We need a safety waste cap for the solvent canisters that stand under liquid chromatographs and wet benches. Labs still push waste lines through a hole in the lid, and people breathe the vapour. Ours should take four PTFE capillaries and one drain hose, and let the displaced air out only through a screw-in carbon filter, which we don't make. Changing a full canister must be a quick job by hand, without disconnecting or twisting any line. Expect about 8,000 a year. It's a middle-priced product: cost matters, but a leaky cap is worthless.

It has to fit S60/61 necks: 6 mm buttress thread, 59.2 to 60.5 mm outside, thread root 54 at most, rim bore 47 to 50, with 20 mm of neck free below the rim. People tighten these to about 3 N m. The filter has a GL14 male thread, 10 mm long, under a 16 mm seal. Labs also want to shut unused inlets with their own plugs, 1/4-28 UNF for capillaries and 1/8 NPT for the hose. Capillaries are 3.2 or 2.3 mm outside, so supply connections for four of either. They're set to any depth, tightened with fingers, and must survive an 8 N tug. Hoses have 5 to 9 mm bore and drain 250 ml/min by gravity from 200 mm above the cap. A 10 N sideways knock on the hose connection mustn't break it.

Waste is acetonitrile, methanol, water and dilute acids, at 5 to 40 °C. It should hold 0.1 bar in a leak test. Keep it within 85 mm across and 70 mm above the rim, because canisters stand close together in low cupboards. We're an ordinary labware maker: turning, milling, injection moulding, printing and welding in house, with outside suppliers for sheet metal, castings, extrusions, rubber and standard parts.

---

**Keeping the lines still**

The canister change decides the layout. A 6 mm pitch needs two turns or more for a sound hold. In a one-piece cap those turns would wind four capillaries and a hose round each other. A rotary joint in each line would cure that with five more places to leak. I split the cap instead: a core carries every line and stands still, and a collar turns round it and takes the neck.

The collar's bore is 61 mm, which clears the largest neck by 0.25 mm a side. Thread crests at 55.2 overlap the smallest neck by 2 mm a side when centred. The thread zone is 16 mm long; less the 1 mm lead-in, that is 2.5 turns. With the cap clamped, the collar reaches 17.4 mm below the rim, inside the 20 available.

The collar's inner lip pulls down on the core's flange. The flange is 54.8 mm across, so it passes the thread crests. At 3 N m, with assumed friction of 0.2 in the neck thread and 0.06 under the lip, the clamp is 3000 / (0.95 + 0.2 × 29 + 0.06 × 26), about 360 N. The thread's lead angle is about 2 degrees, so friction locks it.

**Core and collar materials**

Polypropylene would survive this waste, but a moulded core would need an unscrewing tool core for each of its six threaded ports. I take PTFE: it resists everything on the list and slides on the collar without grease. It can't be injection moulded, so the core is turned from rod and ported on a mill, which suits 8,000 a year. All ports are parallel and cut from the top.

The collar is injection moulded in PPS with 40% glass, because it stands under clamp for weeks and plain polypropylene would creep. Six ribs give the hand its grip. At 71 mm across the top, 3 N m takes about 42 N from each side of the hand. Solid ribs would make sections of 5 to 7 mm, so they are cored from below. The steel blades that form those slots also stop the collar turning while the thread core unscrews.

**A seal that outlasts creep**

PTFE pressed straight on the rim seals at first, then creeps and loses its force. A rubber ring on the rim keeps its force but sits in solvent vapour, and FKM swells in methanol and acetonitrile. I put the ring behind the PTFE. A 48 × 2.5 FKM O-ring sits in a slot in the flange's edge, over a PTFE lip 0.6 mm thick. The rim pushes the lip up against the ring; the ring is the spring and the lip is the barrier.

The slot is 2.4 mm wide, so the loose ring is squeezed 4%. A 0.4 mm slit runs inward from the slot to a diameter of 37 and lets the lip flex. When the slit shuts, the slot is 2.0 mm wide and the squeeze is 20%. Further torque goes into solid PTFE where the rim reaches inside the slot's root at 49 mm; on a rim bored wider than that, the ring goes on taking squeeze. I estimate that the slit shuts near 2.2 N m.

Every outlet must lie inside the slit's root, 18.5 mm from the centre. The hose port's axis is at 16.8, and a 4 mm drain straight below it would reach 18.8 and break into the slit. I move the drain in to 15, where it ends at 17.

**Holding the core in the collar**

The collar must lift the core off the canister, so the core has a bead above the lip. A retaining ring would be one more piece and a groove that collects spills. The bead is 48.95 mm across and the lip's opening 48.25. Dry ice shrinks the bead by about 48.95 × 101 × 0.000125 = 0.6 mm, and it springs the last 0.1. The journal between flange and bead is 47.75, which gives 0.5 mm of play on diameter. The tightest pair at 23 °C has 0.3, and growth at 40 °C takes about 0.1 of that. End play is 0.4.

**Six ports on a 48 mm face**

Six equal steps on a 15.3 mm radius would leave room for a filter body of only 23 mm between the neighbouring fitting heads. I put filter and hose opposite each other and the capillaries in two pairs between them. That leaves 29 mm for the filter. Heads within a pair stand 3.3 mm apart.

The filter's seal sits in a 16.5 mm recess. Its GL14 thread runs on past the spigot's end, and the vent below is 8.2 mm.

**Gripping a capillary with two fingers**

A nut with a separate ferrule would put sixteen small pieces in each bag. I make nut and ferrule one piece in PFA, which can be injection moulded and resists the waste. The ferrule's 38 degree cone enters a 40 degree seat, so the tip closes first, on a bore that equals the tube's outside. The same contact seals tube and port.

When the tip seats, the head is still 3.9 mm above the core, so finger torque is the only stop. The thread then has 12.8 mm in the port, 14 turns, which spreads the thrust over two soft materials. The 2.3 mm version comes from the same mould with another core pin. It has its own colour and is packed loose.

**The hose connection**

A straight barb would send the hose straight up at the shelf. Mine leans 26 degrees and ends 41 mm above the core. Three cones of 9.8, 7.2 and 5.6 mm take the range of hoses. It is moulded in polypropylene, parted in the plane of the bend, and two tapered pins meet in the knee to form the bores. The slanted pin is loose and is laid in by hand, which is bearable for 8,000 shots.

The 1/8 NPT stub wedges in the PTFE without tape. Its foot seats 2.8 turns past hand-tight, with 0.16 mm of interference on diameter. One turn back to aim the spout leaves 0.10.

A 10 N knock square to the spout's tip has a lever of 33 mm to the foot of the bend. There the section is 6.1 mm outside and about 3.3 inside, so the stress is 330 / 20.4, about 16 MPa. At 23 °C it would yield at roughly twice that load, leaving out the notch at the 0.25 mm blend.

**Assembly**

Wash and gauge the core, and stretch the O-ring into its slot. Chill the core in dry ice, press the collar down over it, let it warm, and check that it spins. Screw in the barb until the foot seats and aim it. Run in four fittings until they touch their seats, and bag the cap with the four small ones.

**Check against the brief**

- S60/61 necks: met by size, from 59.2 to 60.5 mm, with 17.4 of the 20 mm below the rim used.
- 3 N m: met by the collar. The 360 N clamp bends its lip at about 7 MPa; PPS-GF40 bears over 100.
- Lines stay still: met while the collar runs free. In the last clamped part of a turn the core has PTFE against both rim and collar and may drag round a little; to be tested.
- Filter and plug threads: met by size. A 1/4-28 plug must reach the seat, which starts 16.3 mm down, or seal under its head on the core's top; to be tested with the plugs that labs use, and the seat raised if they fall short.
- Both capillary sizes, any depth: the core's bore of 3.3 mm passes both, but the ferrules have no clearance on their tubes, so tolerances must be set for both. How easily a tube slides through a ferrule of its own size, and whether finger torque seals it, are to be tested.
- 8 N tug: to be tested. I estimate 11 N for the 3.2 mm tube at 0.1 N m; the 2.3 mm tube has no estimate and needs one, as its ferrule's tip is twice as thick.
- Hoses of 5 to 9 mm: met by size at both ends of the range. A hose just over 7.2 mm must stretch by about a third to pass the largest cone, so its fit and grip are to be tested.
- 250 ml/min: through the 2.9 mm knee this is 0.63 m/s. Three velocity heads are about 60 mm of the 200, and the rest is left for the hose; to be tested.
- 10 N knock: not shown by the 16 MPa alone. The notch, softer PP at 40 °C and more brittle PP at 5 °C must be worked out, then tested.
- 0.1 bar: to be tested on reference necks, the widest rim bore of 50 mm included.
- Waste and temperature: met by the wetted materials, PTFE, PFA and PP, but not by the bead, which can lose its hold at 5 °C. The FKM ring is only shielded, so spills must be rinsed off and the cap not soaked.
- Size: met, 75 mm across and 62 mm above the rim.
- Cost: not costed. The machined PTFE core and eight PFA fittings must be priced first.

The weakest point is the bead. With the core pushed to one side it overlaps the lip by only 0.1 mm at nominal sizes. Cold at 5 °C can take all of that, because PTFE shrinks faster around 19 °C, and the worst tolerances alone leave none on that side. The bead must grow until some overlap is left at 5 °C with the worst tolerances, and its snap be worked out again. Then lifting the cap off with the core pushed over needs a trial. The sealing lip may also take some set, which the ring makes up. Renewing the ring means chilling the cap again.

design.py (build123d, millimetres) builds the pieces and their assembly, and ends with product, the parts list, where each made piece names the folder of its shop programs. Its other words: bodies: what moves as one, the first standing still; joins: how the copies of a body hold; joints: a tree, each at 0 in the pose drawn; holds_by: the pair that keeps a setting, or hand, or load; stops: copies that meet at the end of a range; order: each copy with the way it comes from, and how far; show: about six seconds of the product at work; comes_out: pulls right out; beside: lies by the product; yearly: how many are made in a year; spec: the ratings, loads, sizes and flows of such a product; tolerances: datums, sizes and fits that matter, by piece.

FILE: design.py
"""Safety waste cap for S60/61 solvent canisters: four capillary fittings, a hose barb and a filter port."""
from math import cos, radians, sin, tan

from build123d import *


# Threads: major diameter, pitch
NECK_D, NECK_PITCH = 61, 6  # DIN 6063-1 buttress for S60/61 necks, which measure 59.2 to 60.5; crests at 55.2
UNF_D, UNF_PITCH = 6.35, 0.907  # 1/4-28 UNF
NPT_D, NPT_PITCH = 10.24, 0.941  # 1/8 NPT, ASME B1.20.1, at the gauge plane
NPT_TAPER, NPT_HAND_TIGHT = 1 / 16, 4.1  # on diameter; from the male's small end to the gauge plane
NPT_MEAN_D = 9.92  # halfway down the port's full thread; port, stub and tap are listed by it
GL_D, GL_PITCH = 14.1, 2.5  # GL14 nut, DIN 168 round thread

# Collar
COLLAR_H, BASE_D, RIB_D = 26, 75, 71
SLEEVE_D, SLEEVE_H, SLEEVE_EDGE, SLEEVE_DRAFT = 65.5, 25, 0.6, 1
LAND_D, OPENING_D, OPENING_TOL = 50.5, 48.25, 0.15
NECK_THREAD_Z, NECK_LEAD_IN = 16, 1  # the thread ends below the loose core's sealing lip
LIP_Z, LIP_ROOT, LIP_LEAD_IN = 22.5, 1.2, 0.5
RIBS, RIB_SPAN, NARROW_SPAN = 6, 14, 33  # spans in degrees
RIB_PITCH = 360 / RIBS
DEEP_Z, SHALLOW_Z, FLOOR_SLOPE, POCKET_DRAFT, POCKET_CORNER = 5.8, 18.5, 40, 1.5, 1.5
RIB_SHOULDER, RIB_EDGE = 3.5, 0.4
CORING_WALL, CORING_DRAFT = 2, 0.75
CORINGS = [(30, 7, 19), (60, 40, 13), (93, 13, 19), (147, 13, 19)]  # angle, span and depth
COLLAR_TURN = 2
COLLAR_TOP = Plane((0, 0, COLLAR_H), x_dir=(1, 0, 0), z_dir=(0, 0, -1))

# Core; its origin is the middle of the sealing face
CORE_D, CORE_H, CORE_EDGE, TURNED_TOL = 48, 21, 1, 0.05
FLANGE_D, FLANGE_H, FLANGE_EDGE = 54.8, 5.5, 0.2
END_PLAY, SIDE_PLAY = 0.4, 0.5  # in the collar, which still turns freely when the PTFE has grown at 40 C
BEAD_CATCH, BEAD_LAND, BEAD_RAMP = 0.35, 0.5, 1.2  # with the core off centre it still overlaps the collar's lip by 0.1
RING_D, RING_CORD = 48, 2.5
SEAL_LIP, SLOT_D, SLOT_W = 0.6, 49, 2.4  # the ring, stretched 2%, presses this lip on the canister's rim
RELIEF_D, RELIEF_W = 37, 0.4  # a slit that lets the lip flex, and shuts as its stop at 20% squeeze
JOURNAL_D = OPENING_D - SIDE_PLAY
BEAD_D = OPENING_D + 2 * BEAD_CATCH
CORE_Z = LIP_Z - END_PLAY - FLANGE_H
BEAD_Z = COLLAR_H - CORE_Z  # off the canister the core hangs on its bead
TOP_Z = CORE_Z + CORE_H

# Ports; depths count from the core's top
PORT_R, PORT_ANGLES = 15.3, (-101, -61, 61, 101)
UNF_DEPTH, UNF_DRILL, UNF_DRILL_DEPTH = 14.8, 5.5, 16.3
SEAT_D, SEAT_ANGLE, SEAT_ROOT, TUBE_BORE = 5.2, 40, 2, 3.3
SEAT_APEX = UNF_DRILL_DEPTH + SEAT_D / 2 / tan(radians(SEAT_ANGLE / 2))
HOSE_X = 16.8
NPT_DEPTH, NPT_DRILL, NPT_DRILL_DEPTH, NPT_MOUTH_D = 11.5, 8.7, 14, 10.6
DRAIN_X, DRAIN_D = 15, 4  # inside the root of the sealing lip
FILTER_X, RECESS_D, RECESS_DEPTH, GL_MOUTH_D, GL_MOUTH_DEPTH = -13, 16.5, 2, 14.3, 3.5
GL_DEPTH, GL_DRILL, GL_DRILL_DEPTH, VENT_D = 14.7, 12.5, 18.5, 8.2
PORTS = [(PORT_R * cos(radians(a)), PORT_R * sin(radians(a))) for a in PORT_ANGLES]

# Capillary fitting; its origin is the ferrule's tip
FITTING_H, HEAD_H, HEAD_D, HEAD_TOP_D = 27, 5.3, 7.2, 6.9
FLUTES, FLUTE_D, FLUTE_TOP_D, FLUTE_R, HEAD_EDGE = 4, 2.6, 3, 4.3, 0.3
WAIST_D, WAIST_H, THREAD_CHAMFER = 5.6, 0.6, 0.5
FUNNEL_D, FUNNEL_H = 4.4, 1.2
TUBE_D, SMALL_TUBE_D, THROAT_D = 3.2, 2.3, 3.7  # the ferrule's bore is its capillary's outside
FERRULE_D, FERRULE_H, TIP_D, TIP_ANGLE = 5, 4.5, 4.1, 38  # beds in the seat over its whole cone, tip first
TIP_H = (FERRULE_D - TIP_D) / 2 / tan(radians(TIP_ANGLE / 2))
TIP_Z = TOP_Z - SEAT_APEX + TIP_D / 2 / tan(radians(SEAT_ANGLE / 2))
FITTING_THREAD_Z = FITTING_H - HEAD_H - WAIST_H
SPARE_Y, SPARE_PITCH = 42, 8  # the four exchange fittings for small capillaries come loose with the cap
SPARES = [Pos(0, SPARE_Y, FITTING_H) * place * Rot(180, 0, 0) for place in GridLocations(SPARE_PITCH, 0, len(PORTS), 1)]

# Hose barb; its origin lies on the core's top
STUB_H, STUB_BORE, STUB_CHAMFER = 6.7, 5.5, 0.5
STUB_TIP_D = NPT_D - NPT_HAND_TIGHT * NPT_TAPER
FOOT_D, FOOT_H, FOOT_EDGE = 11.4, 0.8, 0.4  # wide enough to cover a 1/8 NPT port and seat round it
HEX_AF, HEX_Z, HEX_EDGE = 6.9, 9.6, 0.1
ELBOW_D, ELBOW_R, ELBOW_BLEND, KNEE_Z, BEND = 6.1, 18, 0.25, 14.2, 26
CONES = [(5.8, 9.8), (6.3, 9.8), (12.6, 7), (12.6, 5.8), (14.4, 5.8), (14.4, 7.2), (14.8, 7.2), (20.7, 5),
         (23.2, 4.9), (23.2, 5.6), (23.6, 5.6), (27.7, 4.3), (28.5, 4.2)]  # distance from the knee, diameter
SPOUT_L, SPOUT_BORE = CONES[-1][0], 3.2
KNEE_BORE, STEM_BORE, PIN_DRAFT = 2.9, 3.2, 0.6
STUB_Z = -STUB_H
BARB_TURN = -32
BARB_PLACE = Location((HOSE_X, 0, TOP_Z), BARB_TURN)
SPOUT = Pos(0, 0, KNEE_Z) * Rot(0, BEND, 0)

UP = (Align.CENTER, Align.CENTER, Align.MIN)


def rise(run, angle):
    return run * tan(radians(angle))


def wedge(span, plane=COLLAR_TOP):
    """A sector about +X whose flanks close in by the draft, away from the plane."""
    half = rise(BASE_D, span / 2)
    with BuildPart() as sector:
        with BuildSketch(plane):
            Polygon((0, 0), (BASE_D, -half), (BASE_D, half), align=None)
        extrude(amount=COLLAR_H, taper=POCKET_DRAFT)
    return sector.part


def grip_pocket(span, floor_z):
    """The room between two ribs, with a floor that falls outward."""
    inner, outer = NECK_D / 2, BASE_D / 2 + 1
    with BuildPart() as pocket:
        with BuildSketch(Plane.YZ):
            Polygon(*[(r, floor_z - rise(r - SLEEVE_D / 2, FLOOR_SLOPE)) for r in (inner, outer)],
                    (outer, COLLAR_H), (inner, COLLAR_H), align=None)
        revolve(axis=Axis.Z)
        add(wedge(span), mode=Mode.INTERSECT)
        floor = pocket.faces().filter_by(GeomType.CONE)[0]
        fillet(floor.edges().filter_by(GeomType.CIRCLE, reverse=True), POCKET_CORNER)
    return pocket.part


def coring(span, depth):
    """A curved slot from below that keeps the walls even."""
    inner, outer = NECK_D / 2 + CORING_WALL, BASE_D / 2 - CORING_WALL
    lean = (BASE_D - RIB_D) / 2 * depth / COLLAR_H
    with BuildPart() as slot:
        with BuildSketch(Plane.YZ):
            Polygon((inner, 0), (outer, 0), (outer - lean, depth), (inner + rise(depth, CORING_DRAFT), depth), align=None)
        revolve(axis=Axis.Z)
        add(wedge(span, Plane.XY), mode=Mode.INTERSECT)
    return slot.part


def make_collar():
    wide = RIB_PITCH - RIB_SPAN
    pockets = [grip_pocket(wide, DEEP_Z), grip_pocket(wide, SHALLOW_Z), grip_pocket(NARROW_SPAN, DEEP_Z)]
    with BuildPart() as scallop:
        add(wedge(wide))
        with Locations((0, 0, LIP_Z)):
            Cylinder(SLEEVE_D / 2 - 1, COLLAR_H, align=UP, mode=Mode.INTERSECT)
    with BuildPart() as collar:
        # Flared skirt, with six pockets that leave the grip ribs; the back repeats the front
        Cone(BASE_D / 2, RIB_D / 2, COLLAR_H, align=UP)
        for k, pocket in enumerate(pockets):
            with PolarLocations(0, 2, k * RIB_PITCH):
                add(pocket, mode=Mode.SUBTRACT)
        flanks = collar.edges().filter_by(GeomType.LINE).group_by(Axis.Z)[-1]
        narrow = Vector(1, 0).rotate(Axis.Z, 2 * RIB_PITCH)
        fillet(flanks.sort_by(lambda e: abs(e.center().dot(narrow)))[-4:], RIB_SHOULDER)
        skirt = collar.faces().filter_by(GeomType.CONE).sort_by(SortBy.AREA)[-1]
        fillet(skirt.edges().filter_by(lambda e: e.bounding_box().min.Z > 1), RIB_EDGE)
        # The ribs' flat tops run inward over the shoulder
        with PolarLocations(0, RIBS):
            add(scallop, mode=Mode.SUBTRACT)
        # Sleeve with its sloping shoulder
        with BuildSketch(Plane.XZ) as sleeve:
            Polygon((0, 0), (SLEEVE_D / 2 + rise(SLEEVE_H, SLEEVE_DRAFT), 0), (SLEEVE_D / 2, SLEEVE_H),
                    (LAND_D / 2, COLLAR_H), (0, COLLAR_H), align=None)
            fillet(sleeve.vertices().sort_by(Axis.X)[-2], SLEEVE_EDGE)
        revolve(axis=Axis.Z)
        # Neck thread, lip and opening
        with BuildSketch(Plane.XZ) as bore:
            Polygon((0, 0), (NECK_D / 2 + NECK_LEAD_IN, 0), (NECK_D / 2, NECK_LEAD_IN), (NECK_D / 2, NECK_THREAD_Z),
                    (NECK_D / 2 - rise(LIP_Z - NECK_THREAD_Z, SLEEVE_DRAFT), LIP_Z), (OPENING_D / 2 + LIP_LEAD_IN, LIP_Z),
                    (OPENING_D / 2, LIP_Z + BEAD_RAMP), (OPENING_D / 2, COLLAR_H), (0, COLLAR_H), align=None)
            fillet(bore.vertices().sort_by_distance((NECK_D / 2, LIP_Z))[0], LIP_ROOT)
        revolve(axis=Axis.Z, mode=Mode.SUBTRACT)
        for angle, span, depth in CORINGS:
            slot = coring(span, depth)
            with PolarLocations(0, 2, angle):
                add(slot, mode=Mode.SUBTRACT)
    return collar.part


def ferrule_seat():
    """A cone with a rounded root, under the floor of a capillary port."""
    with BuildPart() as seat:
        with BuildSketch(Plane.XZ) as vee:
            Polygon((0, -SEAT_APEX), (SEAT_D / 2, -UNF_DRILL_DEPTH), (-SEAT_D / 2, -UNF_DRILL_DEPTH), align=None)
            fillet(vee.vertices().sort_by(Axis.Y)[0], SEAT_ROOT)
            split(bisect_by=Plane.YZ)
        revolve(axis=Axis.Z)
    return seat.part


def make_core():
    seat = ferrule_seat()
    with BuildPart() as core:
        # Sealing lip, ring slot, flange, journal, and the bead that keeps the collar on
        with BuildSketch(Plane.XZ) as section:
            Polygon((0, 0), (FLANGE_D / 2, 0), (FLANGE_D / 2, FLANGE_H), (JOURNAL_D / 2, FLANGE_H), (JOURNAL_D / 2, BEAD_Z),
                    (BEAD_D / 2, BEAD_Z), (BEAD_D / 2, BEAD_Z + BEAD_LAND), (CORE_D / 2, BEAD_Z + BEAD_LAND + BEAD_RAMP),
                    (CORE_D / 2, CORE_H), (0, CORE_H), align=None)
            fillet(section.vertices().group_by(Axis.Y)[-1].sort_by(Axis.X)[-1], CORE_EDGE)
            chamfer(section.vertices().group_by(Axis.X)[-1], FLANGE_EDGE)
            with Locations((SLOT_D / 2, SEAL_LIP)):
                Rectangle(FLANGE_D, SLOT_W, align=Align.MIN, mode=Mode.SUBTRACT)
            with Locations((RELIEF_D / 2, SEAL_LIP)):
                Rectangle(FLANGE_D, RELIEF_W, align=Align.MIN, mode=Mode.SUBTRACT)
        revolve(axis=Axis.Z)
        # Capillary ports, 1/4-28 UNF, with conical seats
        with Locations(*[(x, y, CORE_H) for x, y in PORTS]):
            CounterBoreHole(UNF_DRILL / 2, UNF_D / 2, UNF_DEPTH, UNF_DRILL_DEPTH)
            Hole(TUBE_BORE / 2)
            add(seat, mode=Mode.SUBTRACT)
        # Hose port, 1/8 NPT with its gauge plane in the top face; the countersink clears the stub's root
        with Locations((HOSE_X, 0, CORE_H)):
            CounterSinkHole(NPT_DRILL / 2, NPT_MOUTH_D / 2, NPT_DRILL_DEPTH, counter_sink_angle=90)
            with Locations((0, 0, -NPT_DEPTH)):
                Cone((NPT_D - NPT_DEPTH * NPT_TAPER) / 2, NPT_D / 2, NPT_DEPTH, align=UP, mode=Mode.SUBTRACT)
        with Locations((DRAIN_X, 0, CORE_H)):
            Hole(DRAIN_D / 2)
        # Filter port, GL14, under the recess for the filter's seal
        with Locations((FILTER_X, 0, CORE_H)):
            CounterBoreHole(VENT_D / 2, RECESS_D / 2, RECESS_DEPTH)
            Hole(GL_MOUTH_D / 2, GL_MOUTH_DEPTH)
            CounterBoreHole(GL_DRILL / 2, GL_D / 2, GL_DEPTH, GL_DRILL_DEPTH)
    return core.part


def fitting_bore(tube_d):
    """The capillary's way through the fitting; the land in the ferrule's tip grips it."""
    with BuildPart() as bore:
        with BuildSketch(Plane.XZ):
            Polygon((0, 0), (tube_d / 2, 0), (tube_d / 2, TIP_H), (THROAT_D / 2, FITTING_H - FUNNEL_H),
                    (FUNNEL_D / 2, FITTING_H), (0, FITTING_H), align=None)
        revolve(axis=Axis.Z)
    return bore.part


def make_fitting(tube_d=TUBE_D):
    bore = fitting_bore(tube_d)
    with BuildPart() as fitting:
        # Finger head with four flutes
        with Locations((0, 0, FITTING_H - HEAD_H)):
            Cone(HEAD_D / 2, HEAD_TOP_D / 2, HEAD_H, align=UP)
            fillet(fitting.edges().sort_by(Axis.Z)[-1], HEAD_EDGE)
            with PolarLocations(FLUTE_R, FLUTES, 180 / FLUTES):
                Cone(FLUTE_D / 2, FLUTE_TOP_D / 2, HEAD_H, align=UP, mode=Mode.SUBTRACT)
        # Ferrule, 1/4-28 UNF thread and waist
        with BuildSketch(Plane.XZ):
            Polygon((0, 0), (TIP_D / 2, 0), (FERRULE_D / 2, TIP_H), (FERRULE_D / 2, FERRULE_H),
                    (UNF_D / 2, FERRULE_H + THREAD_CHAMFER), (UNF_D / 2, FITTING_THREAD_Z - THREAD_CHAMFER),
                    (WAIST_D / 2, FITTING_THREAD_Z), (WAIST_D / 2, FITTING_H - HEAD_H), (0, FITTING_H - HEAD_H), align=None)
        revolve(axis=Axis.Z)
        add(bore, mode=Mode.SUBTRACT)
    return fitting.part


def make_small_fitting():
    return make_fitting(SMALL_TUBE_D)


def barb_bores():
    """Two straight, tapered bores that meet in the knee, square to the spout."""
    top = KNEE_Z + 1
    with BuildPart() as stem:
        with BuildSketch(Plane.XZ):
            Polygon((0, STUB_Z), (STUB_BORE / 2, STUB_Z), (STEM_BORE / 2 + rise(top, PIN_DRAFT), FOOT_H),
                    (STEM_BORE / 2, top), (0, top), align=None)
        revolve(axis=Axis.Z)
        split(bisect_by=Plane(SPOUT), keep=Keep.BOTTOM)
    with BuildPart() as spout:
        with Locations(SPOUT):
            Cone(KNEE_BORE / 2, SPOUT_BORE / 2, SPOUT_L, align=UP)
    return stem.part, spout.part


def make_barb():
    root = CONES[0][0]
    with BuildPart() as barb:
        # 1/8 NPT stub of the standard's taper and length, foot, and hexagon for a 7 mm spanner
        with Locations((0, 0, STUB_Z)):
            Cone(STUB_TIP_D / 2, (STUB_TIP_D + STUB_H * NPT_TAPER) / 2, STUB_H, align=UP)
        chamfer(barb.edges().sort_by(Axis.Z)[0], STUB_CHAMFER)
        Cylinder(FOOT_D / 2, FOOT_H, align=UP)
        fillet(barb.edges().sort_by(Axis.Z)[-1], FOOT_EDGE)
        with BuildSketch(Plane.XY.offset(FOOT_H)):
            RegularPolygon(HEX_AF / 2, 6, major_radius=False)
        extrude(amount=HEX_Z - FOOT_H)
        chamfer(barb.edges().group_by(Axis.Z)[-1], HEX_EDGE)
        # Bend, blended into the hexagon; it bears 10 N sideways at the tip, so the hose is pushed on along the spout
        with BuildLine(Plane.XZ):
            FilletPolyline((0, HEX_Z), (0, KNEE_Z), (root * sin(radians(BEND)), KNEE_Z + root * cos(radians(BEND))), radius=ELBOW_R)
        with BuildSketch(Plane.XY.offset(HEX_Z)):
            Circle(ELBOW_D / 2)
        sweep()
        fillet(barb.edges().filter_by(GeomType.CIRCLE).filter_by_position(Axis.Z, HEX_Z - HEX_EDGE, HEX_Z + HEX_EDGE), ELBOW_BLEND)
        # Three cones, for hoses of 5 to 9 mm bore
        with BuildSketch(Plane(SPOUT * Plane.XZ.location)):
            Polygon((0, root), *[(d / 2, s) for s, d in CONES], (0, SPOUT_L), align=None)
        revolve(axis=Axis(SPOUT))
        add(barb_bores(), mode=Mode.SUBTRACT)
    return barb.part


def make_seal_ring():
    with BuildPart() as ring:
        Torus((SLOT_D + RING_CORD) / 2, RING_CORD / 2)
    return ring.part


if __name__ == "__main__":
    fitting, small_fitting = make_fitting(), make_small_fitting()
    assembly = Compound(children=[
        Location((0, 0, CORE_Z)) * make_core(),  # Core-1
        Location((0, 0, CORE_Z + SEAL_LIP + SLOT_W / 2)) * make_seal_ring(),  # Seal ring-1
        Location((0, 0, 0), COLLAR_TURN) * make_collar(),  # Collar-1
        BARB_PLACE * make_barb(),  # Hose barb-1
        *[Location((x, y, TIP_Z)) * fitting for x, y in PORTS],  # Fitting
        *[place * small_fitting for place in SPARES],  # Small fitting
    ])


def thread(male, d, pitch, z0, z1, x=0, y=0):
    return {"male": male, "d": d, "pitch": pitch, "from": [x, y, z0], "to": [x, y, z1]}


MOUTH = Axis(BARB_PLACE * SPOUT * Pos(0, 0, SPOUT_L - 1))
FITTINGS = list(enumerate(PORTS, 1))
FITTING_THREAD = thread(True, UNF_D, UNF_PITCH, FERRULE_H + THREAD_CHAMFER, FITTING_THREAD_Z - THREAD_CHAMFER)
product = {
    "name": "Safety waste cap S60/61 with fittings",
    "yearly": 8000,
    "pieces": {
        "Core": {"folder": "core", "material": "PTFE", "finish": "#f4f4f2 plastic", "threads": [
            *[thread(False, UNF_D, UNF_PITCH, CORE_H, CORE_H - UNF_DEPTH, x, y) for x, y in PORTS],
            thread(False, NPT_MEAN_D, NPT_PITCH, CORE_H, CORE_H - NPT_DEPTH, HOSE_X),
            thread(False, GL_D, GL_PITCH, CORE_H - GL_MOUTH_DEPTH, CORE_H - GL_DEPTH, FILTER_X)]},
        "Collar": {"folder": "collar", "material": "PPS-GF40", "finish": "#3468a6 plastic",
                   "threads": [thread(False, NECK_D, NECK_PITCH, 0, NECK_THREAD_Z)]},
        "Fitting": {"folder": "fitting", "material": "PFA", "finish": "#4f97ee plastic", "threads": [FITTING_THREAD]},
        "Small fitting": {"folder": "small_fitting", "material": "PFA", "finish": "#9468c4 plastic", "threads": [FITTING_THREAD]},
        "Hose barb": {"folder": "barb", "material": "PP", "finish": "#2f70ab plastic",
                      "threads": [thread(True, NPT_MEAN_D, NPT_PITCH, STUB_Z, 0)]},
        # 70 Shore A; drawn stretched on its seat but still round
        "Seal ring": {"bought": f"ORING {RING_D}x{RING_CORD}", "material": "rubber FKM", "finish": "black rubber"},
    },
    "tolerances": {
        "Collar": {"features": [{"at": [OPENING_D / 2, 0, COLLAR_H - 1], "size": [-OPENING_TOL, OPENING_TOL]}]},
        "Core": {"features": [{"at": [JOURNAL_D / 2, 0, BEAD_Z - 1], "size": [-TURNED_TOL, TURNED_TOL]},
                              {"at": [BEAD_D / 2, 0, BEAD_Z + BEAD_LAND / 2], "size": [-TURNED_TOL, TURNED_TOL]}]}},
    "beside": [f"Small fitting-{n}" for n, _ in FITTINGS],
    "bodies": {"core": ["Core-1", "Seal ring-1"], "collar": ["Collar-1"], "barb": ["Hose barb-1"],
               **{f"fitting {n}": [f"Fitting-{n}"] for n, _ in FITTINGS}},
    # The lip snaps over the bead and then turns freely between bead and flange
    "joins": [["Collar-1", "Core-1", "snap"]],
    "joints": [
        # On a canister the collar also advances 6 mm a turn, until it clamps the flange on the rim
        {"name": "collar", "type": "hinge", "on": "core", "moves": "collar", "at": [0, 0, LIP_Z], "axis": [0, 0, 1]},
        # At 0 the foot seats and the taper is 0.16 tight all along, which seals it and holds its aim; a turn back leaves 0.1
        {"name": "barb", "type": "screw", "on": "core", "moves": "barb", "at": [HOSE_X, 0, TOP_Z], "axis": [0, 0, 1],
         "pitch": NPT_PITCH, "range": [0, 8 * 360], "comes_out": True, "holds_by": ["Hose barb-1", "Core-1"]},
        # At 0 the tip lies on both seat and capillary; a further quarter to half turn presses it on them
        *[{"name": f"fitting {n}", "type": "screw", "on": "core", "moves": f"fitting {n}", "at": [x, y, TOP_Z],
           "axis": [0, 0, 1], "pitch": UNF_PITCH, "range": [0, 15 * 360], "comes_out": True} for n, (x, y) in FITTINGS]],
    "stops": [{"joint": "barb", "at": 0, "between": ["Hose barb-1", "Core-1"]},
              *[{"joint": f"fitting {n}", "at": 0, "between": [f"Fitting-{n}", "Core-1"]} for n, _ in FITTINGS]],
    "order": [
        {"put": ["Core-1"]},
        {"put": ["Seal ring-1"], "from": [0, 0, -1], "travel": 10},  # stretched over the sealing lip
        # Dry ice (-78 C) shrinks the core's bead by 0.6; it springs the last 0.1 (0.2%) through the lip
        {"put": ["Collar-1"], "from": [0, 0, 1], "travel": 40},
        {"put": ["Hose barb-1"], "from": [0, 0, 1], "travel": 15},
        {"put": [f"Fitting-{n}" for n, _ in FITTINGS], "from": [0, 0, 1], "travel": 20},
        {"put": [f"Small fitting-{n}" for n, _ in FITTINGS], "from": [0, 0, 1], "travel": 30}],
    "show": [
        {"move": {f"fitting {n}": 4 * 360 for n, _ in FITTINGS}, "seconds": 1},
        {"move": {f"fitting {n}": 0 for n, _ in FITTINGS}, "seconds": 1.2},
        {"move": {"barb": 70}, "seconds": 0.7},
        {"move": {"barb": 0}, "seconds": 0.7},
        {"move": {"collar": -720}, "seconds": 2.5}],
    "spec": {
        "size": [BASE_D, BASE_D, None], "grams": 125, "bar": 0.1, "range_c": [5, 40],
        "wetted": ["Core-1", "Hose barb-1", *[f"{name}-{n}" for name in ("Fitting", "Small fitting") for n, _ in FITTINGS]],
        "meets": ["acetonitrile", "methanol", "water", "dilute acids"],
        "mates": [["Collar-1", "S60x6", [0, 0, 0], [0, 0, -1]],
                  ["Core-1", "GL14", [FILTER_X, 0, TOP_Z - RECESS_DEPTH], [0, 0, 1]],
                  ["Core-1", "1/8 NPT", [HOSE_X, 0, TOP_Z], [0, 0, 1]],
                  *[["Core-1", "1/4-28 UNF", [x, y, TOP_Z], [0, 0, 1]] for x, y in PORTS]],
        "flows": [{"of": "solvent", "bar": 0.1, "in": list(MOUTH.position),
                   "out": [DRAIN_X, 0, CORE_Z + 2], "bore": KNEE_BORE},
                  {"of": "air", "bar": 0.1, "in": [FILTER_X, 0, CORE_Z + 2], "out": [FILTER_X, 0, TOP_Z - 1], "bore": 8},
                  *[{"of": "solvent", "bar": 0.1, "in": [x, y, TIP_Z + FITTING_H - 1],
                     "out": [x, y, CORE_Z + 2], "bore": TUBE_D} for x, y in PORTS]],
        "loads": [{"joint": "collar", "newton_metres": 3},
                  {"on": "Hose barb-1", "newtons": 20, "way": [0, 0, -1]},
                  {"on": "Hose barb-1", "newtons": 10, "at": list(MOUTH.position), "way": [1, 0, 0]},
                  {"on": "Hose barb-1", "newtons": 50, "at": list(MOUTH.position), "way": list(-MOUTH.direction)}]},
}
